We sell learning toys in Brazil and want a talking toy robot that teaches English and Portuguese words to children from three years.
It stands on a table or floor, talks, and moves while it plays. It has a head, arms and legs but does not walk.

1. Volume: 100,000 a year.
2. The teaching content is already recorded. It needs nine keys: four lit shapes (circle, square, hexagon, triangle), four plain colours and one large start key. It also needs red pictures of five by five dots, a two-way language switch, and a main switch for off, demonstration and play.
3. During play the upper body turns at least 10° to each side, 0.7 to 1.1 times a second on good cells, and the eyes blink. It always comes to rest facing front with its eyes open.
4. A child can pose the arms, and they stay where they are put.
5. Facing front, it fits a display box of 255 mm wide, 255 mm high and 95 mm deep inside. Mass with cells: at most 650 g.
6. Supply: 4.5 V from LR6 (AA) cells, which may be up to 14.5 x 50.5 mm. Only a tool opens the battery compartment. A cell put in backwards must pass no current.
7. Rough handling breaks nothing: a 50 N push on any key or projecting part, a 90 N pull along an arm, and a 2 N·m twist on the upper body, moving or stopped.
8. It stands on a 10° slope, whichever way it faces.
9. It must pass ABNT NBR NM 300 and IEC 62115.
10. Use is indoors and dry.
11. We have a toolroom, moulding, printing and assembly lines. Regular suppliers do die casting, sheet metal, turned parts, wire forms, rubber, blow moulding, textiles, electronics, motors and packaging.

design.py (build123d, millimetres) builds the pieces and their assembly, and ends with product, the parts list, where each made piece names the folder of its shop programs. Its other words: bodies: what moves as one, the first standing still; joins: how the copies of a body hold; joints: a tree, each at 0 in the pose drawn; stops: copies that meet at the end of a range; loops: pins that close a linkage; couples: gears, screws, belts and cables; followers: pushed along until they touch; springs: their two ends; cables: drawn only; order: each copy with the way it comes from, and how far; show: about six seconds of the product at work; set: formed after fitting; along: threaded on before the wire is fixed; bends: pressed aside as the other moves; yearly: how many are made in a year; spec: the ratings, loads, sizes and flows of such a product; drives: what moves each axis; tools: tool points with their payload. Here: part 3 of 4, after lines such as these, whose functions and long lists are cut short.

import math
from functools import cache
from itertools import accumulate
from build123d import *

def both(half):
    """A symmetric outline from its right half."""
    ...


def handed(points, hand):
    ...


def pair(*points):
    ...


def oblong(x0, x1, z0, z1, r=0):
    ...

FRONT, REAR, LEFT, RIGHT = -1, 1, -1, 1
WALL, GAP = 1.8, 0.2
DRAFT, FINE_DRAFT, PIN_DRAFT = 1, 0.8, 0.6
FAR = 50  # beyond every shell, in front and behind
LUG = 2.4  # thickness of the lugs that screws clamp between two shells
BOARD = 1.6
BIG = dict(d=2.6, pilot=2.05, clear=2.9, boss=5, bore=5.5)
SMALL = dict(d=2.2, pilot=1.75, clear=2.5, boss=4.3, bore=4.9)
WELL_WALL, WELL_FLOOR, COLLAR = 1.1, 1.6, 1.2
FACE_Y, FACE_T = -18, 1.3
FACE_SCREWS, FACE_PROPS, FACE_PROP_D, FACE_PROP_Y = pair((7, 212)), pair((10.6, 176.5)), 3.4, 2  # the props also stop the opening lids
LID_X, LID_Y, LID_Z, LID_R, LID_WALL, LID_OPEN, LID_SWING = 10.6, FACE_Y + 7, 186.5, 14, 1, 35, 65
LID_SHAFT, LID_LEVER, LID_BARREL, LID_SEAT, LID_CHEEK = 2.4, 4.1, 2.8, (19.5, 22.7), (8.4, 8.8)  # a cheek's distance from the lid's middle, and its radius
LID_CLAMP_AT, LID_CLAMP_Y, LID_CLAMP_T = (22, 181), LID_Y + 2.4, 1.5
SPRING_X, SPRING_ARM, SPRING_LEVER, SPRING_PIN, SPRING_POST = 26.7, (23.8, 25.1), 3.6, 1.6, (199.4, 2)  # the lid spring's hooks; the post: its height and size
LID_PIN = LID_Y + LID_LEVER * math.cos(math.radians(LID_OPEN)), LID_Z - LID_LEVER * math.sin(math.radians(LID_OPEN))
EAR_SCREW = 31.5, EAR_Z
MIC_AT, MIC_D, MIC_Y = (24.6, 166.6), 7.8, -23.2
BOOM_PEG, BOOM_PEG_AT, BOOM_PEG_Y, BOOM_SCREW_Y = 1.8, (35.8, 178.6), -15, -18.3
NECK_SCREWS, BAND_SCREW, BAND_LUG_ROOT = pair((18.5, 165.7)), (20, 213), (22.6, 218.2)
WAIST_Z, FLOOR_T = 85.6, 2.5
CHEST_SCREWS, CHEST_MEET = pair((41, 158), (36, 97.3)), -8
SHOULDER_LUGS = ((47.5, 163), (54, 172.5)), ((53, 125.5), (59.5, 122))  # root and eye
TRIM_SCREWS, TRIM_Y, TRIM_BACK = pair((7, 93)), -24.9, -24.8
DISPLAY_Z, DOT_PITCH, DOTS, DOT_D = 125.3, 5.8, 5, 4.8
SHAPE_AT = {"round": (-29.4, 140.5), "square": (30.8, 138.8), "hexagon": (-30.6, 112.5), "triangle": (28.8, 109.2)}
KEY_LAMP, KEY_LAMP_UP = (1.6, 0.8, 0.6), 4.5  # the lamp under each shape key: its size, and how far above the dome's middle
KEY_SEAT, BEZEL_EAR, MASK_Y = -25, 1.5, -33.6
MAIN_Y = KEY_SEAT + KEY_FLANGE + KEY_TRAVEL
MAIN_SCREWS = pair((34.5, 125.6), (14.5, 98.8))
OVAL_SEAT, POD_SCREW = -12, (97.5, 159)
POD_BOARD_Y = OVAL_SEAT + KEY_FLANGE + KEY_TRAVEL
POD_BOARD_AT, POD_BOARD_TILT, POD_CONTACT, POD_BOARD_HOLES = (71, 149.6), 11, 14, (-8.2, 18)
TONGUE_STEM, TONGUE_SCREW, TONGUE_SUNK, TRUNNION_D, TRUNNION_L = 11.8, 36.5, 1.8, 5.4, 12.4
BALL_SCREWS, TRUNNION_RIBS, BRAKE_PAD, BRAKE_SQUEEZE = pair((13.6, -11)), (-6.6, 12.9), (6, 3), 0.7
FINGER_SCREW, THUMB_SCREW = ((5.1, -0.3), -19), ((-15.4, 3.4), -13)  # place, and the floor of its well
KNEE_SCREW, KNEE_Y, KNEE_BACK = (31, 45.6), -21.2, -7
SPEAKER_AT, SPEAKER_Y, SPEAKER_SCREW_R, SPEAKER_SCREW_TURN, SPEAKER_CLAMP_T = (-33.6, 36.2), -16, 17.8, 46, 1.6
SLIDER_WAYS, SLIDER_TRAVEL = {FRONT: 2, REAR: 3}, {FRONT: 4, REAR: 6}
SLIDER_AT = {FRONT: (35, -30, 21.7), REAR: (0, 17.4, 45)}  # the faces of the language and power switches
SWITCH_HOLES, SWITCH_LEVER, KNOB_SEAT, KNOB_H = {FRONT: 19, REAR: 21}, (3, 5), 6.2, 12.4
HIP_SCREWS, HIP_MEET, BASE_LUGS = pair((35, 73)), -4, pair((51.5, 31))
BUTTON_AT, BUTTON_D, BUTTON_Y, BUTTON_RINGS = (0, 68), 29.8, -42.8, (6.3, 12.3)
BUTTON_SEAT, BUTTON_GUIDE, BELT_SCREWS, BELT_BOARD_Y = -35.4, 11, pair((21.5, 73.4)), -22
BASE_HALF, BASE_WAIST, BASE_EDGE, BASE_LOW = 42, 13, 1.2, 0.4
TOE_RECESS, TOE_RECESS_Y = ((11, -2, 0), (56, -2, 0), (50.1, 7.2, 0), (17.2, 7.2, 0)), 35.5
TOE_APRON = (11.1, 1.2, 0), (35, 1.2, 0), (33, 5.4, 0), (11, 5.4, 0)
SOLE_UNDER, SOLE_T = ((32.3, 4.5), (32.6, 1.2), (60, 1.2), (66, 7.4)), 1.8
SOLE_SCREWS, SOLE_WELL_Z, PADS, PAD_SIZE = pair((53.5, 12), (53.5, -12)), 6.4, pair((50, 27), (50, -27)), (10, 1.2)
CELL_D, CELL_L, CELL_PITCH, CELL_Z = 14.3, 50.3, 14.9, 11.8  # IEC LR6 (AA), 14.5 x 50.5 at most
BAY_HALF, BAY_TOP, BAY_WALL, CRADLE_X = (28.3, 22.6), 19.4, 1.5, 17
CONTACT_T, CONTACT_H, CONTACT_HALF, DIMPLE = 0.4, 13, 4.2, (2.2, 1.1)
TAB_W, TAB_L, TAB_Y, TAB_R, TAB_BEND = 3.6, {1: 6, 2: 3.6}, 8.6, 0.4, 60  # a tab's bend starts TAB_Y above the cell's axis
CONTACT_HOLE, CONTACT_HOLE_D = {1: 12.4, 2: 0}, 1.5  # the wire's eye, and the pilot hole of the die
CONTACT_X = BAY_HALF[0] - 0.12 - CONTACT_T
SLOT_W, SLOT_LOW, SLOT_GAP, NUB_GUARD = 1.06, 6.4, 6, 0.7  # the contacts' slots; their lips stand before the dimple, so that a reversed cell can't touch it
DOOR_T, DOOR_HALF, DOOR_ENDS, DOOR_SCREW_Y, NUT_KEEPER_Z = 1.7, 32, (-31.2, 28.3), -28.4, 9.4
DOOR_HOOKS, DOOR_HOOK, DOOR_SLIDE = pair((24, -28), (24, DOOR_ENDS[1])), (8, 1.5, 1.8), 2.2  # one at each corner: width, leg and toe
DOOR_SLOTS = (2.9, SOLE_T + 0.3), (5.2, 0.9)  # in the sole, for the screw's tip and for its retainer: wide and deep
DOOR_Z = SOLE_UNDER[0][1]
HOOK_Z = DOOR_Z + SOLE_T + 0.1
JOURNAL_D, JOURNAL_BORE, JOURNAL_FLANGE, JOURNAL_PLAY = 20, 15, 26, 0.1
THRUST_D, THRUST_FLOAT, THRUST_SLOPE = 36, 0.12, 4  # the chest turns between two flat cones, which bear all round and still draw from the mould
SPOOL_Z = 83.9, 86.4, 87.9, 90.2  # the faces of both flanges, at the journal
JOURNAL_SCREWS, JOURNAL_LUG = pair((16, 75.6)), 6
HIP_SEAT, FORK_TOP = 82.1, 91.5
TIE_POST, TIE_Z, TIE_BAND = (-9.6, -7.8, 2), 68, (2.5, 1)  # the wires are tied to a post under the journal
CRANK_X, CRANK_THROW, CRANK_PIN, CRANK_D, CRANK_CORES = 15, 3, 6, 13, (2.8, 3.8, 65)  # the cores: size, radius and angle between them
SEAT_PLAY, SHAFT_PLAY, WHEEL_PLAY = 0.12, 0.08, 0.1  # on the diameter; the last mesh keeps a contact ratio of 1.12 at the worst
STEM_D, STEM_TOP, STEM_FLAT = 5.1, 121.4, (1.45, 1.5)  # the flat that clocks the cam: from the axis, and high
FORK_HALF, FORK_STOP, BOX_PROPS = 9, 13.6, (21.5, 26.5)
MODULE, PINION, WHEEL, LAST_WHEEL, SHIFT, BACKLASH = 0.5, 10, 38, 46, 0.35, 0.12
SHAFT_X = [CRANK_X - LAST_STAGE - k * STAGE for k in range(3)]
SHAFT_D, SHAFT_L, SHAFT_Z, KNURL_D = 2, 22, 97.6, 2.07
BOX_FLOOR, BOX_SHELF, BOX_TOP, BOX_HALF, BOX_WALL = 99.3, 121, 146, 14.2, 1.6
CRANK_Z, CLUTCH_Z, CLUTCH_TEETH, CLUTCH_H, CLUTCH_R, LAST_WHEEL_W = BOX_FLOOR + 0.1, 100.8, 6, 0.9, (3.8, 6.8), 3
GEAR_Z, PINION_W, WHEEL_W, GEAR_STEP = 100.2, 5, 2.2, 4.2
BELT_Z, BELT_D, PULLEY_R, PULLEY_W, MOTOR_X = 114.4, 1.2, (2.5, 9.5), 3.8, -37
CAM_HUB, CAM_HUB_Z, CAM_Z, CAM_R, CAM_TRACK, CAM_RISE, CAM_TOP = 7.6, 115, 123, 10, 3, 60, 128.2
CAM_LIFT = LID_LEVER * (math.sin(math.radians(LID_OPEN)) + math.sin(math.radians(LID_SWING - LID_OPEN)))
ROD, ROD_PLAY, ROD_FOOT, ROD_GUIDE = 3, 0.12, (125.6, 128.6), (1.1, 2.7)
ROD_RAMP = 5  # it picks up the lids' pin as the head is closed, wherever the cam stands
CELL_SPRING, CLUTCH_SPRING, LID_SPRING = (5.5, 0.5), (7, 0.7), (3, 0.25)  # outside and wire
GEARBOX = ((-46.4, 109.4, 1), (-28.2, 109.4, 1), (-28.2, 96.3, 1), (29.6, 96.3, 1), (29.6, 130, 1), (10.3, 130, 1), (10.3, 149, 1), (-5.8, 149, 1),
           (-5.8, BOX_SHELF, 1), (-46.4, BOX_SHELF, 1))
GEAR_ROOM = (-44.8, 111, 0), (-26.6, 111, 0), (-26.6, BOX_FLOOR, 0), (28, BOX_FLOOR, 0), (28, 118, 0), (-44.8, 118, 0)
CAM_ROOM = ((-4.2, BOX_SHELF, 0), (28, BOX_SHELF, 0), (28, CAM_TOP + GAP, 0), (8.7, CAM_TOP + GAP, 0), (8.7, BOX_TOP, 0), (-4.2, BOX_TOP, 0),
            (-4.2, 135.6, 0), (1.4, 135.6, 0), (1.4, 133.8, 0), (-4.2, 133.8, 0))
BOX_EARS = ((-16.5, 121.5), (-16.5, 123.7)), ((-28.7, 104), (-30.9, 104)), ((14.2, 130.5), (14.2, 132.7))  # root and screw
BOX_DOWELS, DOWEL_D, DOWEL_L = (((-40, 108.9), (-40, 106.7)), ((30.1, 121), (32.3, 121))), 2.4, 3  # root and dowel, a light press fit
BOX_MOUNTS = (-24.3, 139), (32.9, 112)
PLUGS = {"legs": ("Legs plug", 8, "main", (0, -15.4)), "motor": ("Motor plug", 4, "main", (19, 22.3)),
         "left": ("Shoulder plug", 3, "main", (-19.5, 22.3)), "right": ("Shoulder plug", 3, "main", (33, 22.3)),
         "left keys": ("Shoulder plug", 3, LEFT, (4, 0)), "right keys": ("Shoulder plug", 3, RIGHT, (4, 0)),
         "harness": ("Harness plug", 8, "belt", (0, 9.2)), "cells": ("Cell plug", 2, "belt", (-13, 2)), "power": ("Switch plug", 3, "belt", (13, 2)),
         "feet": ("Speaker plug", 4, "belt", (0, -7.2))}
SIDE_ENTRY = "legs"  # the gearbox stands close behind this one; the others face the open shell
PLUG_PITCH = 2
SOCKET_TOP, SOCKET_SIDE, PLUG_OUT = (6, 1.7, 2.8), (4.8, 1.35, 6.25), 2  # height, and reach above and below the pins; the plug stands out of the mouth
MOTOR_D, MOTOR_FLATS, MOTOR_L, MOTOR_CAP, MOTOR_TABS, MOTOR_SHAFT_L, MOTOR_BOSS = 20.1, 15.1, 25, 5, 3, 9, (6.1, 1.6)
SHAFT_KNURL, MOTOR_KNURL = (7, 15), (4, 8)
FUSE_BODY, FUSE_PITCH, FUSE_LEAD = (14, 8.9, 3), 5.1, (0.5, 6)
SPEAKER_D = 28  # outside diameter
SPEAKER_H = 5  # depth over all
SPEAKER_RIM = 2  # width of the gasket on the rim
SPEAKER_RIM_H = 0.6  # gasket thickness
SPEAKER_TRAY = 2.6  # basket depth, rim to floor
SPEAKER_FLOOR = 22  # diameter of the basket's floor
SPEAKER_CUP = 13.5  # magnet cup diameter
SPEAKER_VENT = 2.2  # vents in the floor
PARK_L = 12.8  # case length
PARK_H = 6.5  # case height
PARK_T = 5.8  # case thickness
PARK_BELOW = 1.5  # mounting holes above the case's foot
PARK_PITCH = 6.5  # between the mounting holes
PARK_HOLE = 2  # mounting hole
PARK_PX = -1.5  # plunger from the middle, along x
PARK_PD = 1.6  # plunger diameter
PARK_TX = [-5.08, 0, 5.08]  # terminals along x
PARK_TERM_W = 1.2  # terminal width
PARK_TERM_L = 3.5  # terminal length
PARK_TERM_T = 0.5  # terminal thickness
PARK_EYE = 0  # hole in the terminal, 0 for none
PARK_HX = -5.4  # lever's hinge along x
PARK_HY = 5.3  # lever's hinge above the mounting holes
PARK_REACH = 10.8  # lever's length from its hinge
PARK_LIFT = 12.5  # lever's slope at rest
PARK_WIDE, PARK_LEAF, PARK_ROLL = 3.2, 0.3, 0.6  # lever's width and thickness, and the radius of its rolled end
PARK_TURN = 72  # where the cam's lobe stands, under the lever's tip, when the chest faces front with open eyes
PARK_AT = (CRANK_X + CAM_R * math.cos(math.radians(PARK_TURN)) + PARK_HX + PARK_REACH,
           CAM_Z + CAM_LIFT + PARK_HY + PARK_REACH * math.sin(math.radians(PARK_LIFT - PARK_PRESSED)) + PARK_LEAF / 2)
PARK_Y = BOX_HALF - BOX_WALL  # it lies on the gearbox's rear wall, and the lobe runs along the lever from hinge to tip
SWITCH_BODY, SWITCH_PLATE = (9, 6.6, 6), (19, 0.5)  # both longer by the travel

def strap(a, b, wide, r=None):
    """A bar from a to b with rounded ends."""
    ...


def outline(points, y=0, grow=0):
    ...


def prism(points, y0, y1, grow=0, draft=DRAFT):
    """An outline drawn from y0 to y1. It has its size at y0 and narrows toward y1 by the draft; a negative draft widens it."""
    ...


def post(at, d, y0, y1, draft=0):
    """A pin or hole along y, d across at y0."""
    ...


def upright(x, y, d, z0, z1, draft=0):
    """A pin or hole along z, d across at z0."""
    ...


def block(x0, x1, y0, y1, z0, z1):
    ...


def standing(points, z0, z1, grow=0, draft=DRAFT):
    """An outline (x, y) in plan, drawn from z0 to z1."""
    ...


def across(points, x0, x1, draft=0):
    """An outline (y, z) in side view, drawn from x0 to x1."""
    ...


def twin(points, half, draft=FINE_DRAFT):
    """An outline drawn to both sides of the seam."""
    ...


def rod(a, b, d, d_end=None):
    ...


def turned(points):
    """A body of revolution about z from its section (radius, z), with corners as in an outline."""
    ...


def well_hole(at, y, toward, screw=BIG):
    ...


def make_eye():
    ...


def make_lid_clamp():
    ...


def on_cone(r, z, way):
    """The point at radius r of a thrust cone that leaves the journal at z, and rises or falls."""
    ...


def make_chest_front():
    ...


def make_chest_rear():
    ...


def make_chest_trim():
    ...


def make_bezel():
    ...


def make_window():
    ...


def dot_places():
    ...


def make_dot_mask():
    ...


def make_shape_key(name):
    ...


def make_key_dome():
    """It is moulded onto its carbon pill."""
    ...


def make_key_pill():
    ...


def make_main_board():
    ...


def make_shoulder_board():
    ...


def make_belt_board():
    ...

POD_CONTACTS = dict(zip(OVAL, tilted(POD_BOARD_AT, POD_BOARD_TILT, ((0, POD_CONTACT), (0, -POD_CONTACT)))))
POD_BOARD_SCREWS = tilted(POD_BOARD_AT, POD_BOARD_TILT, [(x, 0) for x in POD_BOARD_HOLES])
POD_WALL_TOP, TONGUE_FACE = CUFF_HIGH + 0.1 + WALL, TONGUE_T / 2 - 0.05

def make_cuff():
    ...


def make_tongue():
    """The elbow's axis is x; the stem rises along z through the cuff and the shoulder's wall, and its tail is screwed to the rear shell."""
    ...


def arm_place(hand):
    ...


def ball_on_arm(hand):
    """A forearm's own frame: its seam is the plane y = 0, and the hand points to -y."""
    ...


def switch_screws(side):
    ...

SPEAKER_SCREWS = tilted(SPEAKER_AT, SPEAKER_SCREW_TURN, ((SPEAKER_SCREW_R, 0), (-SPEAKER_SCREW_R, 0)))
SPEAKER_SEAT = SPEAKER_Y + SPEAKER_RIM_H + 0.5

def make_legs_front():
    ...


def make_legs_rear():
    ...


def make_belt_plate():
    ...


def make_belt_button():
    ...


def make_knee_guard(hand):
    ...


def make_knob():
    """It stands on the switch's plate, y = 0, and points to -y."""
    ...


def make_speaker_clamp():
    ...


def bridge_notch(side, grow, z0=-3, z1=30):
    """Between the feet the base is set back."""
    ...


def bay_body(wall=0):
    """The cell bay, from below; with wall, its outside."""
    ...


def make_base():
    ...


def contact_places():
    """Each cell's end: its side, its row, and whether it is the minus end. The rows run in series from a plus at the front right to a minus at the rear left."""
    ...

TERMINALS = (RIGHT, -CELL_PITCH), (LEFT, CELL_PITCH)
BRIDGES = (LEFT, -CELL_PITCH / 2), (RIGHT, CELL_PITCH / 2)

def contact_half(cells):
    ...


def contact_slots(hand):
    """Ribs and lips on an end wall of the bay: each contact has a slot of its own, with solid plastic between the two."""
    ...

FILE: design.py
def make_sole():
    (x, y), panel, half = BAY_HALF, SOLE_UNDER[0][1], BASE_HALF - 2.25
    top = panel + SOLE_T
    section = both([(*p, 0) for p in (*SOLE_UNDER, (63.4, 7.4), (59.2, 3), (34.4, 3), (34.1, top))])
    plan = standing(oblong(-70, 70, -half, half), 0, 12, draft=DRAFT)
    with BuildPart() as sole:
        add(prism(section, -FAR, FAR, draft=0))
        for hand in (LEFT, RIGHT):
            for side in (FRONT, REAR):  # hoods over the recesses in toes and heels
                with BuildPart():
                    add(prism(handed(TOE_RECESS, hand), side * 30, side * FAR, 1.6, 0))
                    add(standing(oblong(-70, 70, *sorted((side * (TOE_RECESS_Y - 1.7), side * FAR))), SOLE_UNDER[1][1], 12), mode=Mode.INTERSECT)
                with BuildPart():  # their aprons, below the raised middle
                    add(prism(handed(TOE_APRON, hand), side * 30, side * FAR, draft=0))
                    add(standing(oblong(-70, 70, *sorted((side * (TOE_RECESS_Y - 2), side * FAR))), top, 0), mode=Mode.INTERSECT)
                with BuildPart(mode=Mode.SUBTRACT):
                    add(prism(handed(TOE_RECESS, hand), side * 30, side * FAR, draft=0))
                    add(standing(oblong(-70, 70, *sorted((side * TOE_RECESS_Y, side * FAR))), 0, 12), mode=Mode.INTERSECT)
        add(plan, mode=Mode.INTERSECT)
        add([bridge_notch(side, WALL + 0.3) for side in (FRONT, REAR)], mode=Mode.SUBTRACT)
        add(bay_body(BAY_WALL))
        add(upright(0, DOOR_SCREW_Y, 8.6, top - 0.5, top + 2.4, DRAFT) + standing(oblong(-3, 3, DOOR_SCREW_Y, -y), top - 0.5, top + 2.4))
        add(bay_body(), mode=Mode.SUBTRACT)
        with BuildPart():  # two cradles for each cell
            add([standing(oblong(hand * CRADLE_X - 0.6, hand * CRADLE_X + 0.6, -y - 0.5, y + 0.5), BAY_TOP + 0.5, CELL_Z + 1.5, draft=PIN_DRAFT) for hand in (LEFT, RIGHT)])
            add([rod((-x, CELL_PITCH * row, CELL_Z), (x, CELL_PITCH * row, CELL_Z), CELL_D + 0.24) for row in (-1, 0, 1)], mode=Mode.SUBTRACT)
        add([contact_slots(hand) for hand in (LEFT, RIGHT)])
        for hand, row, _ in contact_places():  # slots for the contacts' tabs
            add(standing(handed(oblong(x - SLOT_W - 0.04, x - 0.08, row - TAB_W / 2 - GAP, row + TAB_W / 2 + GAP), hand), BAY_TOP, BAY_TOP + BAY_WALL), mode=Mode.SUBTRACT)
        wide, leg, _ = DOOR_HOOK
        for at, end in DOOR_HOOKS:  # windows for the door's hooks
            add(standing(oblong(at - wide / 2 - 0.3, at + wide / 2 + 0.3, end - leg - DOOR_SLIDE - GAP, end + 0.1), panel, top, draft=-3), mode=Mode.SUBTRACT)
        add(standing(oblong(-DOOR_HALF - 1, DOOR_HALF + 1, DOOR_ENDS[1] + 0.3, DOOR_ENDS[1] + 1.8), panel + GAP, panel - DOOR_T - GAP))  # a rim, so that no nail gets under the door
        for width, deep in DOOR_SLOTS:  # the loosened screw and its retainer slide with the door
            with BuildSketch(Plane((0, DOOR_SCREW_Y - DOOR_SLIDE / 2, panel))):
                SlotCenterToCenter(DOOR_SLIDE, width, rotation=90)
            extrude(amount=deep, taper=DRAFT, mode=Mode.SUBTRACT)
        add(standing(hexagon((0, DOOR_SCREW_Y), 4.96), top + 0.3, top + 3, draft=0), mode=Mode.SUBTRACT)
        for at in SOLE_SCREWS:
            add(upright(*at, BIG["bore"] + 2 * WELL_WALL + 0.2, 2, SOLE_WELL_Z, DRAFT))
            add(upright(*at, BIG["bore"] + 0.1, 1, SOLE_WELL_Z - WELL_FLOOR, DRAFT) + upright(*at, BIG["clear"], 2, SOLE_WELL_Z, DRAFT), mode=Mode.SUBTRACT)
    return sole.part


def hexagon(at, flats):
    reach = flats / math.sqrt(3)
    return tuple((at[0] + reach * math.cos(k * math.pi / 3), at[1] + reach * math.sin(k * math.pi / 3), 0) for k in range(6))


def make_door():
    """It slides to the rear until its four hooks lie over the sole's floor; the screw keeps it there."""
    top, over, (wide, leg, toe) = DOOR_Z, HOOK_Z, DOOR_HOOK
    with BuildPart() as door:
        add(standing(oblong(-DOOR_HALF, DOOR_HALF, *DOOR_ENDS, 2), top, top - DOOR_T))
        for x, end in DOOR_HOOKS:
            add(standing(oblong(x - wide / 2, x + wide / 2, end - leg, end), top, over, draft=0))
            add(standing(oblong(x - wide / 2, x + wide / 2, end - leg, end + toe), over, over + 1.4, draft=0))
            if end < DOOR_ENDS[1]:  # the mould forms the toe through this window
                add(standing(oblong(x - wide / 2, x + wide / 2, end, end + toe), top, top - DOOR_T, draft=-3), mode=Mode.SUBTRACT)
        add(upright(0, DOOR_SCREW_Y, 2.7, top, top - DOOR_T, -DRAFT), mode=Mode.SUBTRACT)
    return door.part


def contact_poles(cells):
    return [CELL_PITCH * (k - (cells - 1) / 2) for k in range(cells)]


def contact_outline(cells):
    """A plate for one cell or for two, with a tab over each."""
    half, high, tip = contact_half(cells), BAY_TOP - CELL_Z - 0.05, TAB_Y + TAB_L[cells]
    tabs = [(x + side * TAB_W / 2, *corner) for x in contact_poles(cells) for side, corners in ((LEFT, ((high, 0.3), (tip, 1))), (RIGHT, ((tip, 1), (high, 0.3)))) for corner in corners]
    return (-half, high - CONTACT_H, 1), (-half, high, 1), *tabs, (half, high, 1), (half, high - CONTACT_H, 1)


def contact_blank(cells):
    """A contact as it is stamped, with a dimple for each cell's plus pole or spring."""
    d, high = DIMPLE
    with BuildPart() as blank:
        add(standing(contact_outline(cells), 0, CONTACT_T, draft=0))
        for z, mode in ((0, Mode.ADD), (CONTACT_T, Mode.SUBTRACT)):
            add([upright(x, 0, d + 2 * high, z, z - high, 45) for x in contact_poles(cells)], mode=mode)
        with Locations((0, CONTACT_HOLE[cells])):
            Hole(CONTACT_HOLE_D / 2)
    return blank.part


TAB_ARC = math.radians(TAB_BEND) * (TAB_R + CONTACT_T / 2)
TAB_SET = Pos(0, TAB_Y, -TAB_R) * Rot(X=-TAB_BEND) * Pos(0, -TAB_Y - TAB_ARC, TAB_R)  # where a tab's tip goes when it is bent


def make_contact(cells):
    """Its tabs pass through the bay's roof and are bent over there."""
    blank = contact_blank(cells)
    with BuildPart() as contact:
        add(blank & block(-FAR, FAR, -FAR, TAB_Y, -5, 5))
        revolve(contact.faces().group_by(Axis.Y)[-1], Axis((0, TAB_Y, -TAB_R), (-1, 0, 0)), TAB_BEND)
        add([TAB_SET * tip for tip in (blank & block(-FAR, FAR, TAB_Y + TAB_ARC, FAR, -5, 5)).solids()])
    return contact.part


def make_spring(outer, wire, length):
    with BuildPart() as spring:
        with BuildSketch():
            Circle(outer / 2)
            Circle(outer / 2 - wire, mode=Mode.SUBTRACT)
        extrude(amount=length)
    return spring.part


def teeth(count, shift, z0, z1, turn=0):
    """An involute spur gear with a tooth at that angle, in pitches."""
    pitch = MODULE * count / 2
    base, root, tip = pitch * math.cos(math.radians(20)), pitch + MODULE * (shift - 1.25), pitch + MODULE * (shift + (0.9 if shift > 0 else 1))
    involute = lambda r: math.tan(math.acos(base / r)) - math.acos(base / r) if r > base else 0
    half = lambda r: (math.pi * MODULE / 2 + 2 * shift * MODULE * math.tan(math.radians(20)) - BACKLASH / 2) / (2 * pitch) + involute(pitch) - involute(r)
    flank = [root + (tip - root) * k / 5 for k in range(6)]
    edges = []
    for k in range(count):
        spot = lambda r, way, tooth=0: Vector(r, 0, z0).rotate(Axis.Z, 360 * (k + turn + tooth) / count + way * math.degrees(half(r)))
        edges += [Edge.make_spline([spot(r, way) for r in flank]) for way in (-1, 1)]
        edges += [Edge.make_line(spot(tip, -1), spot(tip, 1)), Edge.make_line(spot(root, 1), spot(root, -1, 1))]
    return Solid.extrude(Face(Wire(edges)), (0, 0, z1 - z0))


def belt_groove(r, z):
    """A vee of 60 degrees in which the belt's middle runs at radius r."""
    flank = math.tan(math.radians(30))
    return turned(((r - 0.7, z - (BELT_D - 0.7) * flank), (r + 2, z - (BELT_D + 2) * flank), (r + 2, z + (BELT_D + 2) * flank), (r - 0.7, z + (BELT_D - 0.7) * flank)))


def pulley_blank(r):
    return upright(0, 0, 2 * r + 1.2, BELT_Z - PULLEY_W / 2, BELT_Z + PULLEY_W / 2)


def shaft_bore():
    return upright(0, 0, SHAFT_D - 0.02, 90, 130)


def make_motor_pulley():
    with BuildPart() as pulley:
        add(pulley_blank(PULLEY_R[0]))
        add(upright(0, 0, 4.4, BELT_Z, BELT_Z + 3.4, DRAFT))
        add([belt_groove(PULLEY_R[0], BELT_Z), shaft_bore()], mode=Mode.SUBTRACT)
    return pulley.part

def make_pulley_gear():
    top = BELT_Z + PULLEY_W / 2
    with BuildPart() as gear:
        add(pulley_blank(PULLEY_R[1]))
        add(teeth(PINION, SHIFT, GEAR_Z + 2 * GEAR_STEP, BELT_Z))
        add(upright(0, 0, 2 * PULLEY_R[1] - 4.2, top, top - 2, 3) - upright(0, 0, 5, top, top - 2, -3), mode=Mode.SUBTRACT)
        add([belt_groove(PULLEY_R[1], BELT_Z), shaft_bore()], mode=Mode.SUBTRACT)
    return gear.part


def make_compound_gear():
    with BuildPart() as gear:
        add(teeth(PINION, SHIFT, 0, PINION_W))
        add(teeth(WHEEL, -SHIFT, PINION_W, PINION_W + WHEEL_W, 0.5))
        add(shaft_bore().translate((0, 0, -100)), mode=Mode.SUBTRACT)
    return gear.part


def clutch_teeth(play=0):
    """Ridges with flanks of 45 degrees, which ride over each other at too much torque."""
    section = both(((0.3 + play / 2, CLUTCH_Z + CLUTCH_H + play, 0), (0.3 + CLUTCH_H + play * 1.5, CLUTCH_Z, 0)))
    return [across(section, CLUTCH_R[0] - play, CLUTCH_R[1] + play).rotate(Axis.Z, 360 * k / CLUTCH_TEETH) for k in range(CLUTCH_TEETH)]


def make_clutch_wheel():
    top = CLUTCH_Z + LAST_WHEEL_W
    with BuildPart() as wheel:
        add(teeth(LAST_WHEEL, -SHIFT, CLUTCH_Z, top, 0.5))
        add([upright(0, 0, STEM_D + WHEEL_PLAY, CLUTCH_Z, top), *clutch_teeth(0.05)], mode=Mode.SUBTRACT)
    return wheel.part


def stem(z0, play=0):
    """The crank's stem from z0 upward, with the flat at its top."""
    flat, high = STEM_FLAT
    cone = upright(0, 0, STEM_D + 2 * play, CLUTCH_Z, STEM_TOP, 0.5) & block(-9, 9, -9, 9, z0, STEM_TOP)
    return cone - block(flat + play, 9, -9, 9, STEM_TOP - high + play, STEM_TOP + 1)


def make_crank():
    low, (core, radius, step) = FORK_TOP + 0.6, CRANK_CORES
    with BuildPart() as crank:
        add(upright(0, 0, CRANK_D + 2.6, CRANK_Z, CLUTCH_Z, DRAFT))
        add(upright(0, 0, CRANK_D, CRANK_Z, low, PIN_DRAFT))
        add(upright(CRANK_THROW, 0, CRANK_PIN, low, WAIST_Z + FLOOR_T + 0.6, PIN_DRAFT))
        chamfer(crank.edges().group_by(Axis.Z)[0], 0.3)
        fillet(crank.faces().filter_by(Axis.Z).sort_by(Axis.Z)[1].inner_wires()[0].edges(), 0.35)  # the pin's root
        add(clutch_teeth())
        add(stem(CLUTCH_Z))
        add(upright(0, 0, SMALL["pilot"], STEM_TOP, STEM_TOP - 9, PIN_DRAFT), mode=Mode.SUBTRACT)
        add([upright(-radius, 0, core, low, BOX_FLOOR - 1, DRAFT).rotate(Axis.Z, k * step) for k in (-1, 0, 1)], mode=Mode.SUBTRACT)  # cored out, away from the pin's root
        add(upright(CRANK_THROW, 0, core, WAIST_Z + FLOOR_T, BOX_FLOOR - 1, PIN_DRAFT), mode=Mode.SUBTRACT)
    return crank.part


def make_cam():
    """A face cam with one lobe. Its screw holds the clutch spring down."""
    sections = []
    for k in range(-8, 9):
        top = CAM_Z - 0.15 + (CAM_LIFT + 0.15) * (1 + math.cos(k * math.pi / 8)) / 2
        lean = (top - CAM_Z + 0.6) * math.tan(math.radians(2))
        inner, outer = CAM_R - CAM_TRACK / 2, CAM_R + CAM_TRACK / 2 - 0.15
        sections.append(outline(((inner, CAM_Z - 0.6, 0), (outer, CAM_Z - 0.6, 0), (outer - lean, top, 0), (inner + lean, top, 0))).rotate(Axis.Z, PARK_TURN + CAM_RISE * k / 8))
    with BuildPart() as cam:
        add(upright(0, 0, 2 * CAM_R + CAM_TRACK, BOX_SHELF + 0.15, CAM_Z, DRAFT))
        add(Solid.make_loft(sections))
        add(upright(0, 0, CAM_HUB, BOX_SHELF + 0.15, CAM_HUB_Z, PIN_DRAFT))
        add(upright(0, 0, CAM_HUB, CAM_Z, CAM_TOP, DRAFT) - upright(0, 0, SMALL["bore"], CAM_Z, CAM_TOP, -DRAFT))  # round the screw's head
        add([stem(CAM_HUB_Z, 0.08), upright(0, 0, SMALL["clear"], STEM_TOP, CAM_Z, DRAFT)], mode=Mode.SUBTRACT)
    return cam.part


FOLLOWER_X = CRANK_X - CAM_R


def make_push_rod():
    half, (low, high), (pin_y, pin_z) = ROD / 2, ROD_FOOT, LID_PIN
    top, crest = pin_z - LID_BARREL / 2 - pin_y * math.tan(math.radians(FINE_DRAFT)), pin_y - 0.9
    tip, under = crest - ROD_RAMP * 1.1, top - ROD_RAMP - 1.2
    with BuildPart() as push_rod:
        add(twin(((-half, low, 1), (FOLLOWER_X + 2.4, low, 0.5), (FOLLOWER_X + 2.4, high, 0), (half, high, 0), (half, top, 0), (-half, top, 0)), half))
        add(turned(((0, CAM_Z), (1.4, CAM_Z, 1.35), (1.4, low + 1), (0, low + 1))).translate((FOLLOWER_X, 0, 0)))  # the nose that rides on the cam
        add(prism(oblong(-half, half, under, top), 0, tip, draft=FINE_DRAFT))  # the arm under the lids' pin
        add(across(((crest, top, 0), (tip, top - ROD_RAMP, 0), (tip, top, 0)), -ROD, ROD), mode=Mode.SUBTRACT)  # its ramp
    return push_rod.part


def gearbox_half(side):
    """The shafts lie in the seam, in half-round seats."""
    half, inner = MOTOR_FLATS / 2 + 0.2, BOX_HALF - BOX_WALL
    motor_room = oblong(MOTOR_X - half, MOTOR_X + half, BOX_SHELF - 0.1, BOX_TOP + 0.15)
    with BuildPart() as box:
        add(prism(GEARBOX, 0, side * BOX_HALF, draft=PIN_DRAFT))
        add(prism(motor_room, 0, side * (MOTOR_D / 2 + 0.1 + BOX_WALL), BOX_WALL, PIN_DRAFT))
        add([prism(room, 0, side * inner, draft=PIN_DRAFT) for room in (GEAR_ROOM, CAM_ROOM)], mode=Mode.SUBTRACT)
        add(prism(motor_room, 0, side * (MOTOR_D / 2 + 0.1), draft=PIN_DRAFT), mode=Mode.SUBTRACT)
        add(prism(oblong(MOTOR_X - 3.3, MOTOR_X + 3.3, BOX_TOP - 1, BOX_TOP + 4), 0, side * 8.4, draft=DRAFT), mode=Mode.SUBTRACT)  # for the motor's terminals
        add(prism(oblong(*ROD_GUIDE, BOX_SHELF - 0.5, 135), side * (ROD / 2 + ROD_PLAY), side * (inner + 0.5), draft=-PIN_DRAFT))  # takes the cam's side thrust at the rod's foot
        add([upright(x, 0, SHAFT_D + SHAFT_PLAY, SHAFT_Z - 0.1, SHAFT_Z + SHAFT_L + 0.1) for x in SHAFT_X], mode=Mode.SUBTRACT)
        add(upright(MOTOR_X, 0, MOTOR_BOSS[0] + 0.1, BOX_SHELF - 4, BOX_SHELF + 1), mode=Mode.SUBTRACT)
        add([upright(CRANK_X, 0, CRANK_D + SEAT_PLAY, BOX_FLOOR - 4, BOX_FLOOR + 1), upright(CRANK_X, 0, CAM_HUB + SEAT_PLAY, BOX_SHELF - 4, BOX_SHELF + 1)], mode=Mode.SUBTRACT)
        add(prism(oblong(-ROD / 2, ROD / 2, 131, BOX_TOP + 4), 0, side * (ROD / 2 + ROD_PLAY), ROD_PLAY), mode=Mode.SUBTRACT)
    return box.part


def box_ear(ends, y):
    (root, screw), wide = ends, 4.8
    way = Vector(screw[0] - root[0], screw[1] - root[1]).normalized()
    return prism(strap((root[0] + way.X * 0.8, root[1] + way.Y * 0.8), screw, wide), 0, y)


def dowel(at, d, y0, y1):
    """A locating pin toward the front, with a lead-in."""
    return post(at, d, y0, y1 + 0.6) + post(at, d, y1 + 0.6, y1, 30)


def make_gearbox_front():
    with BuildPart() as box:
        add(gearbox_half(FRONT))
        add([box_ear(ends, -6.5) for ends in BOX_EARS])
        add([post(at, SMALL["pilot"], 0, -6.5, PIN_DRAFT) for _, at in BOX_EARS], mode=Mode.SUBTRACT)
        add([box_ear(ends, -DOWEL_L - 1.5) for ends in BOX_DOWELS])
        add([post(at, DOWEL_D - 0.04, 0, -DOWEL_L - 0.3) for _, at in BOX_DOWELS], mode=Mode.SUBTRACT)
        x, roof = PARK_AT[0], CAM_TOP + GAP  # a tongue in the rear half's notch keeps the park switch on its pins
        add(prism(oblong(x - PARK_L / 2, x + PARK_L / 2 - BOX_WALL, roof, roof + BOX_WALL), 0, PARK_Y - PARK_T - 0.1, -0.1, PIN_DRAFT))
    return box.part


def make_gearbox_rear():
    with BuildPart() as box:
        add(gearbox_half(REAR))
        add([box_ear(ends, WELL_FLOOR) for ends in BOX_EARS + BOX_DOWELS])
        add([dowel(at, DOWEL_D, 0, -DOWEL_L) for _, at in BOX_DOWELS])
        (x, z), half = PARK_AT, PARK_L / 2  # a notch for the park switch, and the cheek and pins that hold it
        add(prism(oblong(x - half, x + half, z - PARK_HY - PARK_ROLL, z), 0, PARK_Y, 0.3, PIN_DRAFT), mode=Mode.SUBTRACT)
        add(prism(oblong(x - half + 0.6, x + half - 0.6, CAM_TOP, z + 2, 1), PARK_Y, BOX_HALF))
        add([dowel((x + hand * PARK_PITCH / 2, z), PARK_HOLE - 0.05, PARK_Y, PARK_Y - 4) for hand in (LEFT, RIGHT)])
        add([post(at, SMALL["clear"], 0, WELL_FLOOR, -DRAFT) for _, at in BOX_EARS], mode=Mode.SUBTRACT)
        add([post(at, BIG["bore"] + 2 * WELL_WALL + 0.4, 0, BOX_HALF, FINE_DRAFT) for at in BOX_MOUNTS])
        add([well_hole(at, BOX_HALF, FRONT) for at in BOX_MOUNTS], mode=Mode.SUBTRACT)
    return box.part


def journal_core():
    """The way for the wires, and the slot of the fork."""
    reach = CRANK_THROW + CRANK_PIN / 2 + 0.3
    slot = oblong(CRANK_X - reach, CRANK_X + reach, -CRANK_PIN / 2 - 0.03, CRANK_PIN / 2 + 0.03, 2)
    return [upright(0, 0, JOURNAL_BORE - 0.2, 78, 130, -PIN_DRAFT), standing(slot, SPOOL_Z[2] - 0.2, 130, draft=-PIN_DRAFT)]


def journal_blank():
    r, half, (seat, low, high, top) = JOURNAL_D / 2, JOURNAL_FLANGE / 2, SPOOL_Z
    under, reach = HIP_SEAT - 0.05, JOURNAL_SCREWS[1][0] + 3.5
    with BuildPart() as journal:
        add(turned(((0, under - 1), (r, under - 1), (r, seat), on_cone(THRUST_D / 2, seat, 1), on_cone(THRUST_D / 2, low, -1), (r, low),  # the chest rests on one flange
                    (r, high), on_cone(half, high, 1), on_cone(half, top, -1), on_cone(0, top, -1))))  # and is kept down by the other
        add(twin(oblong(-reach, reach, under - WALL, under), half - 1, PIN_DRAFT))
        for x, z in JOURNAL_SCREWS:  # lugs, which are screwed to the rear legs
            add(twin(((x - 2.6, under - 1, 0), (x - 2.6, z - 2.6, 2.5), (x + 2.6, z - 2.6, 2.5), (x + 2.6, under - 1, 0)), JOURNAL_LUG / 2))
            add([post((x, z), BIG["pilot"], 0, side * JOURNAL_LUG, -PIN_DRAFT) for side in (FRONT, REAR)], mode=Mode.SUBTRACT)
        add(twin(oblong(JOURNAL_BORE / 2 - 0.7, CRANK_X + CRANK_THROW + CRANK_PIN / 2 + 3, WAIST_Z + FLOOR_T + 0.3, FORK_TOP), FORK_HALF, PIN_DRAFT))
        x0, x1, deep = TIE_POST
        add(twin(((x1, under - 1, 0), (x1, TIE_Z - 1.6, 0), (x0 - 1, TIE_Z - 1.6, 0), (x0 - 1, TIE_Z - GAP, 0), (x0, TIE_Z - GAP, 0), (x0, under - 1, 0)), deep))
    return journal.part


def make_journal():
    with BuildPart() as journal:
        add(journal_blank())
        add(journal_core(), mode=Mode.SUBTRACT)
    return journal.part


def make_cable_tie():
    (x0, x1, deep), (wide, thick) = TIE_POST, TIE_BAND
    inside = oblong(x0, x1 + 2.2, -deep, deep)
    with BuildPart() as tie:
        add(standing(oblong(x0 - thick, x1 + 2.2 + thick, -deep - thick, deep + thick, thick), TIE_Z, TIE_Z + wide, draft=0))
        add(block(x0, x0 + 4.2, -deep - 0.2, -deep - 3.6, TIE_Z - 0.9, TIE_Z + wide + 0.9))
        add(standing(inside, TIE_Z, TIE_Z + wide, draft=0), mode=Mode.SUBTRACT)
    return tie.part


def make_belt():
    (small, large), span = PULLEY_R, SHAFT_X[2] - MOTOR_X
    turn = math.acos((small - large) / span)
    a, b = (Vector(x + r * math.cos(turn), r * math.sin(turn)) for x, r in ((0, small), (span, large)))
    flip = lambda p: Vector(p.X, -p.Y)
    path = Wire([Edge.make_line(a, b), Edge.make_three_point_arc(b, (span + large, 0), flip(b)), Edge.make_line(flip(b), flip(a)), Edge.make_three_point_arc(flip(a), (-small, 0), a)])
    with BuildPart() as belt:
        with BuildSketch(Plane(a, z_dir=b - a)):
            Circle(BELT_D / 2)
        sweep(path=path)
    return belt.part


def motor_section(width, top, length):
    return Solid.make_cylinder(width / 2, length, Plane((0, 0, top - length))) & block(-width, width, (MOTOR_D - MOTOR_FLATS - width) / 2, (width + MOTOR_FLATS - MOTOR_D) / 2, -FAR, FAR)


def make_motor():
    with BuildPart() as motor:
        add(motor_section(MOTOR_D, 0, MOTOR_L - MOTOR_CAP))
        fillet(motor.faces().sort_by(Axis.Z)[-1].edges(), 0.9)
        add(motor_section(MOTOR_D - 1, MOTOR_CAP - MOTOR_L, MOTOR_CAP))
        add([upright(0, 0, MOTOR_BOSS[0], 0, MOTOR_BOSS[1]), upright(0, 0, MOTOR_BOSS[0], -MOTOR_L, -MOTOR_L - MOTOR_TABS / 2)])
        add([block(x - 0.2, x + 0.2, -1, 1, -MOTOR_L, -MOTOR_L - MOTOR_TABS) for x in (-MOTOR_D / 3, MOTOR_D / 3)])
        add(upright(0, 0, SHAFT_D + 0.04, -2.6, 2.6), mode=Mode.SUBTRACT)
    return motor.part


def make_pin(length, knurl, low=0):
    """A shaft with a straight knurl between two heights."""
    ridges = [(*tuple(Vector(SHAFT_D / 2 - 0.08 if k % 2 else KNURL_D / 2, 0).rotate(Axis.Z, 15 * k + 5))[:2], 0) for k in range(24)]
    with BuildPart() as pin:
        add(upright(0, 0, SHAFT_D, low, low + length))
        chamfer(pin.edges().filter_by(GeomType.CIRCLE), 0.2)
        add(standing(ridges, *knurl, draft=0))
    return pin.part


def make_speaker_basket():
    a, b, g = SPEAKER_D / 2 - SPEAKER_RIM - 0.8, SPEAKER_FLOOR / 2, -SPEAKER_RIM_H
    with BuildPart() as basket:
        with BuildSketch(Plane.XZ):  # 0.5 mm sheet, pressed to a tray with a flat rim
            with BuildLine():
                Polyline((0, -SPEAKER_TRAY), (b, -SPEAKER_TRAY), (a, g), (SPEAKER_D / 2, g), (SPEAKER_D / 2, g - 0.5), (a + 0.5, g - 0.5), (b + 0.4, -SPEAKER_TRAY - 0.5), (0, -SPEAKER_TRAY - 0.5), close=True)
            make_face()
        revolve(axis=Axis.Z)
        with PolarLocations((SPEAKER_CUP + SPEAKER_FLOOR) / 4, 6):
            Cylinder(SPEAKER_VENT / 2, 100, mode=Mode.SUBTRACT)
        with Locations((0, 0, -SPEAKER_H)):
            Cylinder(SPEAKER_CUP / 2, SPEAKER_H - SPEAKER_TRAY, align=(Align.CENTER, Align.CENTER, Align.MIN))  # the magnet in its cup
        fillet(basket.edges().group_by(Axis.Z)[0], 0.5)
    return basket.part


def make_speaker_cone():
    a, g, c = SPEAKER_D / 2 - SPEAKER_RIM, -SPEAKER_RIM_H, SPEAKER_CUP * 0.36
    roll, low = 0.07 * SPEAKER_D, -SPEAKER_TRAY + 0.6
    with BuildPart() as cone:
        with BuildSketch(Plane.XZ):  # rim, roll, cone and dome: one curve drawn twice, 0.25 mm apart
            with BuildLine():
                for up in (0, 0.25):
                    Line((a - 0.02, g + up), (a - 0.8, g + up))
                    ThreePointArc((a - 0.8, g + up), (a - 0.8 - roll / 2, g + up + 0.1 * roll), (a - 0.8 - roll, g + up))
                    Line((a - 0.8 - roll, g + up), (c, low + up))
                    ThreePointArc((c, low + up), (c / 2, low + up + 0.19 * c), (0, low + up + 0.25 * c))
                Line((a - 0.02, g), (a - 0.02, g + 0.25))
                Line((0, low + 0.25 * c), (0, low + 0.25 * c + 0.25))
            make_face()
        revolve(axis=Axis.Z)
    return cone.part


def make_speaker_gasket():
    with BuildPart() as gasket:
        Cylinder(SPEAKER_D / 2, SPEAKER_RIM_H, align=(Align.CENTER, Align.CENTER, Align.MAX))
        Cylinder(SPEAKER_D / 2 - SPEAKER_RIM, SPEAKER_RIM_H, align=(Align.CENTER, Align.CENTER, Align.MAX), mode=Mode.SUBTRACT)
    return gasket.part


def make_speaker_terminals():
    wide = (SPEAKER_FLOOR - SPEAKER_CUP) / 2 - 0.6
    with BuildPart() as terminals:
        with Locations((0, -(SPEAKER_FLOOR + SPEAKER_CUP) / 4, -SPEAKER_TRAY - 0.5)):
            Box(SPEAKER_CUP * 0.38, wide, 0.6, align=(Align.CENTER, Align.CENTER, Align.MAX))
        with Locations((-SPEAKER_CUP * 0.1, -(SPEAKER_FLOOR + SPEAKER_CUP) / 4, -SPEAKER_TRAY - 1.1), (SPEAKER_CUP * 0.1, -(SPEAKER_FLOOR + SPEAKER_CUP) / 4, -SPEAKER_TRAY - 1.1)):
            Cylinder(min(wide, SPEAKER_CUP * 0.2) * 0.4, 0.2, align=(Align.CENTER, Align.CENTER, Align.MAX))  # solder
    return terminals.part


def switch_pins(side):
    """The second is the common."""
    ways = SLIDER_WAYS[side]
    return [SLIDER_TRAVEL[side] / (ways - 1) * (k - ways / 2) for k in range(ways + 1)]


def make_switch(side):
    """Its plate lies on y = 0, and its lever points to -y."""
    (long, wide, deep), (plate, thick), lever, travel = SWITCH_BODY, SWITCH_PLATE, SWITCH_LEVER[0] / 2 + 0.05, SLIDER_TRAVEL[side]
    with BuildPart() as switch:
        add(prism(oblong(-(plate + travel) / 2, (plate + travel) / 2, -wide / 2, wide / 2, 2), 0, thick, draft=0))
        add(block(-(long + travel) / 2, (long + travel) / 2, 0, deep, -wide / 2, wide / 2))
        add([block(x - 0.6, x + 0.6, deep, deep + 3, -0.2, 0.2) for x in switch_pins(side)])
        add([post((hand * SWITCH_HOLES[side] / 2, 0), SMALL["clear"], 0, thick) for hand in (LEFT, RIGHT)], mode=Mode.SUBTRACT)
        add(block(-lever - travel / 2, lever + travel / 2, 0, 2, -lever, lever), mode=Mode.SUBTRACT)
    return switch.part


def make_park_case():
    top = PARK_H - PARK_BELOW
    with BuildPart() as case:
        with Locations((0, top - PARK_H / 2, PARK_T / 2)):
            Box(PARK_L, PARK_H, PARK_T)
        chamfer(case.edges().filter_by(Axis.Z), 0.4)
        with Locations((-PARK_PITCH / 2, 0, PARK_T / 2), (PARK_PITCH / 2, 0, PARK_T / 2)):
            Cylinder(PARK_HOLE / 2, PARK_T, mode=Mode.SUBTRACT)
        with Locations((PARK_PX, top - 1.4, PARK_T / 2)):
            Box(PARK_PD + 0.9, 2.8, PARK_PD + 0.1, mode=Mode.SUBTRACT)  # the plunger's guide
        with Locations((PARK_HX, PARK_HY, PARK_T / 2)):
            Cylinder(PARK_ROLL + 0.05, PARK_WIDE + 0.2, mode=Mode.SUBTRACT)  # groove for the lever's hinge
        with BuildSketch(Plane.XY.offset(PARK_T - 1.2)):
            with Locations((0, top - PARK_H / 2)):
                Rectangle(PARK_L, PARK_H)
                Rectangle(PARK_L - 0.4, PARK_H - 0.4, mode=Mode.SUBTRACT)
        extrude(amount=0.15, mode=Mode.SUBTRACT)  # joint of case and cover
    return case.part


def make_park_plunger():
    """The switch's lever at rest, with the plunger that follows it."""
    foot, top = PARK_H - PARK_BELOW - 1, PARK_HY + (PARK_PX - PARK_HX) * math.tan(math.radians(PARK_LIFT)) - 0.1
    with BuildPart() as plunger:
        with Locations(Location((PARK_HX, PARK_HY, PARK_T / 2), (0, 0, PARK_LIFT))):
            Cylinder(PARK_ROLL, PARK_WIDE)
            with Locations((PARK_REACH / 2, 0, 0)):
                Box(PARK_REACH, PARK_LEAF, PARK_WIDE)
        with Locations(Location((PARK_PX, (top + foot) / 2, PARK_T / 2), (90, 0, 0))):
            Cylinder(PARK_PD / 2, top - foot)
    return plunger.part


def make_park_terminals():
    with BuildPart() as tabs:
        with Locations(*[(x, -PARK_BELOW - PARK_TERM_L / 2, PARK_T / 2) for x in PARK_TX]):
            Box(PARK_TERM_T, PARK_TERM_L, PARK_TERM_W)
        if PARK_EYE:
            with Locations(*[Location((x, -PARK_BELOW - PARK_TERM_L + 2.2, PARK_T / 2), (0, 90, 0)) for x in PARK_TX]):
                Cylinder(PARK_EYE / 2, 2, mode=Mode.SUBTRACT)
    return tabs.part


def make_switch_lever():
    half, long = SWITCH_LEVER[0] / 2, SWITCH_LEVER[1]
    with BuildPart() as lever:
        add(block(-half, half, 1.95, -long, -half, half))
    return lever.part


def make_plug(name):
    """A socket with its keyed plug in it, on y = 0. The wires leave toward +y, or from a side entry toward -z."""
    half, (high, above, below) = (PLUG_PITCH * (PLUGS[name][1] - 1) + 3.9) / 2, SOCKET_SIDE if name == SIDE_ENTRY else SOCKET_TOP
    with BuildPart() as plug:
        add(block(-half, half, 0, high, -below, above))
        if name == SIDE_ENTRY:
            add(block(0.1 - half, half - 0.1, 0.3, high - 0.3, -below - PLUG_OUT, 0))
        else:
            add(block(0.1 - half, half - 0.1, 0, high + PLUG_OUT, 0.3 - below, above - 0.3))
    return plug.part


def make_fuse():
    """Its leads point to +x, the first along the axis."""
    (long, wide, thick), (d, lead) = FUSE_BODY, FUSE_LEAD
    with BuildPart() as fuse:
        add(standing(oblong(-lead - long, -lead, (FUSE_PITCH - wide) / 2, (FUSE_PITCH + wide) / 2, 2), -thick / 2, thick / 2, draft=0))
        add([rod((-lead - 1, y, 0), (0, y, 0), d) for y in (0, FUSE_PITCH)])
    return fuse.part


def make_dot_lamp():
    top = MAIN_Y - MASK_Y - 0.4  # only its round tip enters the mask
    with BuildPart() as lamp:
        add(turned(((0, top - 7), (DOT_D / 2, top - 7), (DOT_D / 2, top, 2.3), (0, top))))
        add(upright(0, 0, 4, 0, top - 6))
    return lamp.part


def make_key_lamp():
    long, wide, high = KEY_LAMP
    with BuildPart() as lamp:
        add(block(-long / 2, long / 2, -wide / 2, wide / 2, 0, high))
    return lamp.part


def make_cell():
    r = CELL_D / 2
    with BuildPart() as cell:
        add(turned(((0, 0), (r, 0, 0.45), (r, CELL_L - 1.2, 0.45), (2.55, CELL_L - 1.2), (2.55, CELL_L), (0, CELL_L))))
    return cell.part


def make_screw(d, length, head=None, tip=None):
    """A pan head screw with a cross recess."""
    wide, high = head or (1.9 * d, 0.83 * d)
    point, tip_d = tip or (0.8 * d, 0.2 * d)
    with BuildPart() as screw:
        add(turned(((0, -length), (tip_d / 2, -length), (d / 2, point - length), (d / 2, 0), (wide / 2, 0), (wide / 2, high, high * 0.5), (0, high))))
        add([block(-a, a, -b, b, high * 0.4, high) for a, b in ((0.5 * d, 0.1 * d), (0.1 * d, 0.5 * d))], mode=Mode.SUBTRACT)
    return screw.part


def make_nut():
    with BuildPart() as nut:
        add(standing(hexagon((0, 0), 5), 0, 2, draft=0))
        Hole(1.25)
    return nut.part


def make_pad(d, thick):
    with BuildPart() as pad:
        add(turned(((0, 0), (d / 2, 0), (d * 0.42, -thick), (0, -thick))))
    return pad.part


def make_retainer():  # keeps the door's screw captive
    with BuildPart() as retainer:
        add(turned(((1.25, 0), (2.4, 0), (2.4, 0.5), (1.25, 0.5))))
    return retainer.part


def spot(at, y):
    return Pos(at[0], y, at[1])


def facing(at, y, side=FRONT):
    """The place of a part whose z looks to the front or the rear."""
    return spot(at, y) * Rot(X=-90 * side)


HANDS = {"Left": LEFT, "Right": RIGHT}
FOREARM = {hand: arm_place(hand) * ball_on_arm(hand) for hand in HANDS.values()}
SWITCH_AT = {side: Pos(SLIDER_AT[side]) * Rot(Z=90 + 90 * side) for side in (FRONT, REAR)}
LEVER_AT = {side: place * Pos(-SLIDER_TRAVEL[side] / 2, 0, 0) for side, place in SWITCH_AT.items()}
POD_BOARD_PLACE = {hand: facing(handed([POD_BOARD_AT], hand)[0], POD_BOARD_Y + BOARD) * Rot(Z=hand * POD_BOARD_TILT + 90 - 90 * hand) for hand in HANDS.values()}
BOARD_PLACE = {"main": facing((0, DISPLAY_Z), MAIN_Y + BOARD), "belt": facing(BUTTON_AT, BELT_BOARD_Y + BOARD), **POD_BOARD_PLACE}
PLUG_AT = {name: BOARD_PLACE[board] * Pos(*at, 0) * Rot(X=-90) for name, (_, _, board, at) in PLUGS.items()}
PARK_PLACE = facing(PARK_AT, PARK_Y) * Rot(Z=180)
PARK_HINGE = PARK_PLACE * Pos(PARK_HX, PARK_HY, PARK_T / 2)
MOTOR_AT = Pos(MOTOR_X, 0, BOX_SHELF) * Rot(180, 0, 90)
CELL_SPRING_L, CLUTCH_SPRING_Z = 2 * CONTACT_X - DIMPLE[1] - CELL_L, (CLUTCH_Z + LAST_WHEEL_W, CAM_HUB_Z)
LIDS_AT = Pos(0, LID_Y, LID_Z) * Rot(X=-90 - LID_OPEN)
LID_SPRING_AT = (LIDS_AT * Pos(SPRING_X, 0, -SPRING_LEVER)).position + Vector(0, 0, SPRING_PIN / 2)
LID_SPRING_L = SPRING_POST[0] - SPRING_POST[1] / 2 - LID_SPRING_AT.Z
CELL_ENDS = [(hand, y) for hand, y, minus in contact_places() if minus]
CORNER_DOTS = 0, DOTS - 1, DOTS * (DOTS - 1), DOTS * DOTS - 1

# Each key: where its dome stands, the front of its board, and the pieces that stop it when free and when pressed
KEYS = {f"{name.title()} key": (at, MAIN_Y, "Bezel-1", "Main board-1") for name, at in SHAPE_AT.items()}
KEYS |= {f"{side} {name} key": (handed([at], hand)[0], POD_BOARD_Y, f"{side} shoulder front-1", f"Shoulder board-{k}")
         for k, (side, hand) in enumerate(HANDS.items(), 1) for name, at in POD_CONTACTS.items()}
KEYS["Belt button"] = BUTTON_AT, BELT_BOARD_Y, "Belt plate-1", "Belt board-1"


def in_bay(hand, y, x=CONTACT_X):
    """A place on an end wall of the cell bay; its z looks into the wall."""
    return Pos(hand * x, y, CELL_Z) * Rot(Z=90 * hand) * Rot(X=90)


FUSE_AT = in_bay(*TERMINALS[0]) * TAB_SET * Pos(0, TAB_Y + 2, CONTACT_T + FUSE_LEAD[0] / 2) * Rot(Z=-90)  # one lead lies along the plus terminal's tab


def heads(points, y, side=REAR):
    return [facing(at, y, side) for at in points]

# Screws by size: diameter, length, and their places by what they hold
SCREWS = {
    "Screw": (BIG["d"], 8, {
        "sole": [Pos(*at, SOLE_WELL_Z - WELL_FLOOR) * Rot(X=180) for at in SOLE_SCREWS],
        "hips": heads(HIP_SCREWS, HIP_MEET + WELL_FLOOR),
        "journal": heads(JOURNAL_SCREWS, JOURNAL_LUG / 2 + WELL_FLOOR),
        "chest": heads(CHEST_SCREWS, CHEST_MEET + WELL_FLOOR),
        "mounts": heads(BOX_MOUNTS, BOX_HALF - WELL_FLOOR, FRONT),
        "ears": heads(pair(EAR_SCREW), -LUG, FRONT),
        "pads": heads(pair(POD_SCREW), WELL_FLOOR),
        **{f"{side} ball": [FOREARM[hand] * place for place in heads(BALL_SCREWS, WELL_FLOOR)] for side, hand in HANDS.items()}}),
    "Long screw": (BIG["d"], 10, {
        "feet": heads(BASE_LUGS, WELL_FLOOR),
        "helmet": heads(NECK_SCREWS + pair(BAND_SCREW), WELL_FLOOR),
        "shoulders": heads(pair(*(eye for _, eye in SHOULDER_LUGS)), WELL_FLOOR),
        "main board": heads(MAIN_SCREWS, MAIN_Y + BOARD),
        **{f"{side} tongue": [arm_place(hand) * facing((0, TONGUE_SCREW), TONGUE_SUNK - TONGUE_FACE)] for side, hand in HANDS.items()}}),
    "Small screw": (SMALL["d"], 6.5, {
        "knees": heads(pair(KNEE_SCREW), KNEE_Y),
        "speaker": heads(SPEAKER_SCREWS, SPEAKER_SEAT + SPEAKER_CLAMP_T),
        "trim": heads(TRIM_SCREWS, TRIM_Y),
        "gearbox": heads([at for _, at in BOX_EARS], WELL_FLOOR),
        "boom": heads([MIC_AT], BOOM_SCREW_Y),
        "lids": heads(pair(LID_CLAMP_AT), LID_CLAMP_Y + LID_CLAMP_T),
        **{f"{side} board": heads(handed(POD_BOARD_SCREWS, hand), POD_BOARD_Y + BOARD) for side, hand in HANDS.items()},
        **{f"{side} hand": [FOREARM[hand] * facing(handed([at], hand)[0], y, REAR) for at, y in (FINGER_SCREW, THUMB_SCREW)] for side, hand in HANDS.items()}}),
    "Face screw": (SMALL["d"], 7, {"face": heads(FACE_SCREWS, FACE_Y + FACE_T)}),
    "Slim screw": (SMALL["d"], 9.5, {"belt": heads(BELT_SCREWS, BELT_BOARD_Y + BOARD), "cam": [Pos(CRANK_X, 0, CAM_Z)]}),
    "Switch screw": (SMALL["d"], 5, {
        name: heads(switch_screws(side), SLIDER_AT[side][1] - side * SWITCH_PLATE[1], -side) for name, side in (("language", FRONT), ("power", REAR))}),
}
SCREW_AT = {name: [place for places in sets.values() for place in places] for name, (_, _, sets) in SCREWS.items()}


def screws(*holding):
    """The names of the screws that hold these things."""
    return [f"{name}-{k}" for name, (_, _, sets) in SCREWS.items() for k, held in enumerate((held for held in sets for _ in sets[held]), 1) if held in holding]


if __name__ == "__main__":
    screw, long_screw, small_screw, face_screw, slim_screw, switch_screw = (make_screw(d, length) for d, length, _ in SCREWS.values())
    eye, lid_clamp, cuff, tongue, key_dome, lamp, knob = make_eye(), make_lid_clamp(), make_cuff(), make_tongue(), make_key_dome(), make_dot_lamp(), make_knob()
    terminal, bridge, cell, cell_spring = make_contact(1), make_contact(2), make_cell(), make_spring(*CELL_SPRING, CELL_SPRING_L)
    shoulder_board, shoulder_plug, compound_gear, shaft = make_shoulder_board(), make_plug("left"), make_compound_gear(), make_pin(SHAFT_L, SHAFT_KNURL)
    foot_pad, brake_pad, key_pill, key_lamp, on_crank = make_pad(*PAD_SIZE), make_pad(*BRAKE_PAD), make_key_pill(), make_key_lamp(), Pos(CRANK_X, 0, 0)
    assembly = Compound(children=[
        Location() * make_base(),  # Base-1
        Location() * make_sole(),  # Sole-1
        Location() * make_door(),  # Battery door-1
        Pos(0, DOOR_SCREW_Y, DOOR_Z - DOOR_T) * Rot(X=180) * make_screw(2.5, 6, (5, 2.1), (0.3, 1.9)),  # Door screw-1
        Pos(0, DOOR_SCREW_Y, DOOR_Z) * make_retainer(),  # Screw retainer-1
        Pos(0, DOOR_SCREW_Y, DOOR_Z + SOLE_T + 0.3) * make_nut(),  # Door nut-1
        *[Pos(*at, PAD_SIZE[1]) * foot_pad for at in PADS],  # Foot pad
        *[in_bay(*at) * terminal for at in TERMINALS],  # Terminal
        *[in_bay(*at) * bridge for at in BRIDGES],  # Bridge contact
        FUSE_AT * make_fuse(),  # Cell fuse-1
        *[in_bay(*at, CONTACT_X - CELL_SPRING_L) * cell_spring for at in CELL_ENDS],  # Cell spring
        *[in_bay(-hand, y, CELL_SPRING_L - CONTACT_X) * cell for hand, y in CELL_ENDS],  # Cell
        Location() * make_legs_front(),  # Legs front-1
        Location() * make_legs_rear(),  # Legs rear-1
        Location() * make_knee_guard(LEFT),  # Left knee guard-1
        Location() * make_knee_guard(RIGHT),  # Right knee guard-1
        Location() * make_belt_plate(),  # Belt plate-1
        spot(BUTTON_AT, 0) * make_belt_button(),  # Belt button-1
        BOARD_PLACE["belt"] * make_belt_board(),  # Belt board-1
        PLUG_AT["harness"] * make_plug("harness"),  # Harness plug-1
        PLUG_AT["cells"] * make_plug("cells"),  # Cell plug-1
        PLUG_AT["power"] * make_plug("power"),  # Switch plug-1
        PLUG_AT["feet"] * make_plug("feet"),  # Speaker plug-1
        facing(SPEAKER_AT, SPEAKER_Y) * make_speaker_basket(),  # Speaker basket-1
        facing(SPEAKER_AT, SPEAKER_Y) * make_speaker_cone(),  # Speaker cone-1
        facing(SPEAKER_AT, SPEAKER_Y) * make_speaker_gasket(),  # Speaker gasket-1
        facing(SPEAKER_AT, SPEAKER_Y) * make_speaker_terminals(),  # Speaker terminals-1
        spot(SPEAKER_AT, SPEAKER_SEAT) * Rot(Y=-SPEAKER_SCREW_TURN) * make_speaker_clamp(),  # Speaker clamp-1
        SWITCH_AT[FRONT] * make_switch(FRONT),  # Language switch-1
        LEVER_AT[FRONT] * make_switch_lever(),  # Language lever-1
        SWITCH_AT[REAR] * make_switch(REAR),  # Power switch-1
        LEVER_AT[REAR] * make_switch_lever(),  # Power lever-1
        *[place * knob for place in LEVER_AT.values()],  # Knob
        Location() * make_journal(),  # Waist journal-1
        Location() * make_cable_tie(),  # Cable tie-1
        Location() * make_chest_front(),  # Chest front-1
        Location() * make_chest_rear(),  # Chest rear-1
        Location() * make_chest_trim(),  # Chest trim-1
        Location() * make_bezel(),  # Bezel-1
        Location() * make_window(),  # Display window-1
        Location() * make_dot_mask(),  # Dot mask-1
        Location() * make_shape_key("round"),  # Round key-1
        Location() * make_shape_key("square"),  # Square key-1
        Location() * make_shape_key("hexagon"),  # Hexagon key-1
        Location() * make_shape_key("triangle"),  # Triangle key-1
        *[facing(at, y) * key_dome for at, y, _, _ in KEYS.values()],  # Key dome
        *[facing(at, y) * key_pill for at, y, _, _ in KEYS.values()],  # Key pill
        BOARD_PLACE["main"] * make_main_board(),  # Main board-1
        *[facing(at, MAIN_Y) * lamp for k, at in enumerate(dot_places()) if k not in CORNER_DOTS],  # Dot lamp
        *[facing(dot_places()[k], MAIN_Y) * lamp for k in CORNER_DOTS],  # Corner lamp
        *[facing((x, z + KEY_LAMP_UP), MAIN_Y) * key_lamp for x, z in SHAPE_AT.values()],  # Key lamp
        PLUG_AT["legs"] * make_plug("legs"),  # Legs plug-1
        *[PLUG_AT[name] * shoulder_plug for name in ("left", "right", "left keys", "right keys")],  # Shoulder plug
        PLUG_AT["motor"] * make_plug("motor"),  # Motor plug-1
        Location() * make_gearbox_front(),  # Gearbox front-1
        Location() * make_gearbox_rear(),  # Gearbox rear-1
        MOTOR_AT * make_motor(),  # Motor-1
        MOTOR_AT * make_pin(MOTOR_SHAFT_L + 2.5, MOTOR_KNURL, -2.5),  # Motor shaft-1
        Pos(MOTOR_X, 0, 0) * make_motor_pulley(),  # Motor pulley-1
        Pos(MOTOR_X, 0, BELT_Z) * make_belt(),  # Drive belt-1
        Pos(SHAFT_X[2], 0, 0) * make_pulley_gear(),  # Pulley gear-1
        *[Pos(SHAFT_X[k], 0, GEAR_Z + k * GEAR_STEP) * compound_gear for k in range(2)],  # Compound gear
        *[Pos(x, 0, SHAFT_Z) * shaft for x in SHAFT_X],  # Gear shaft
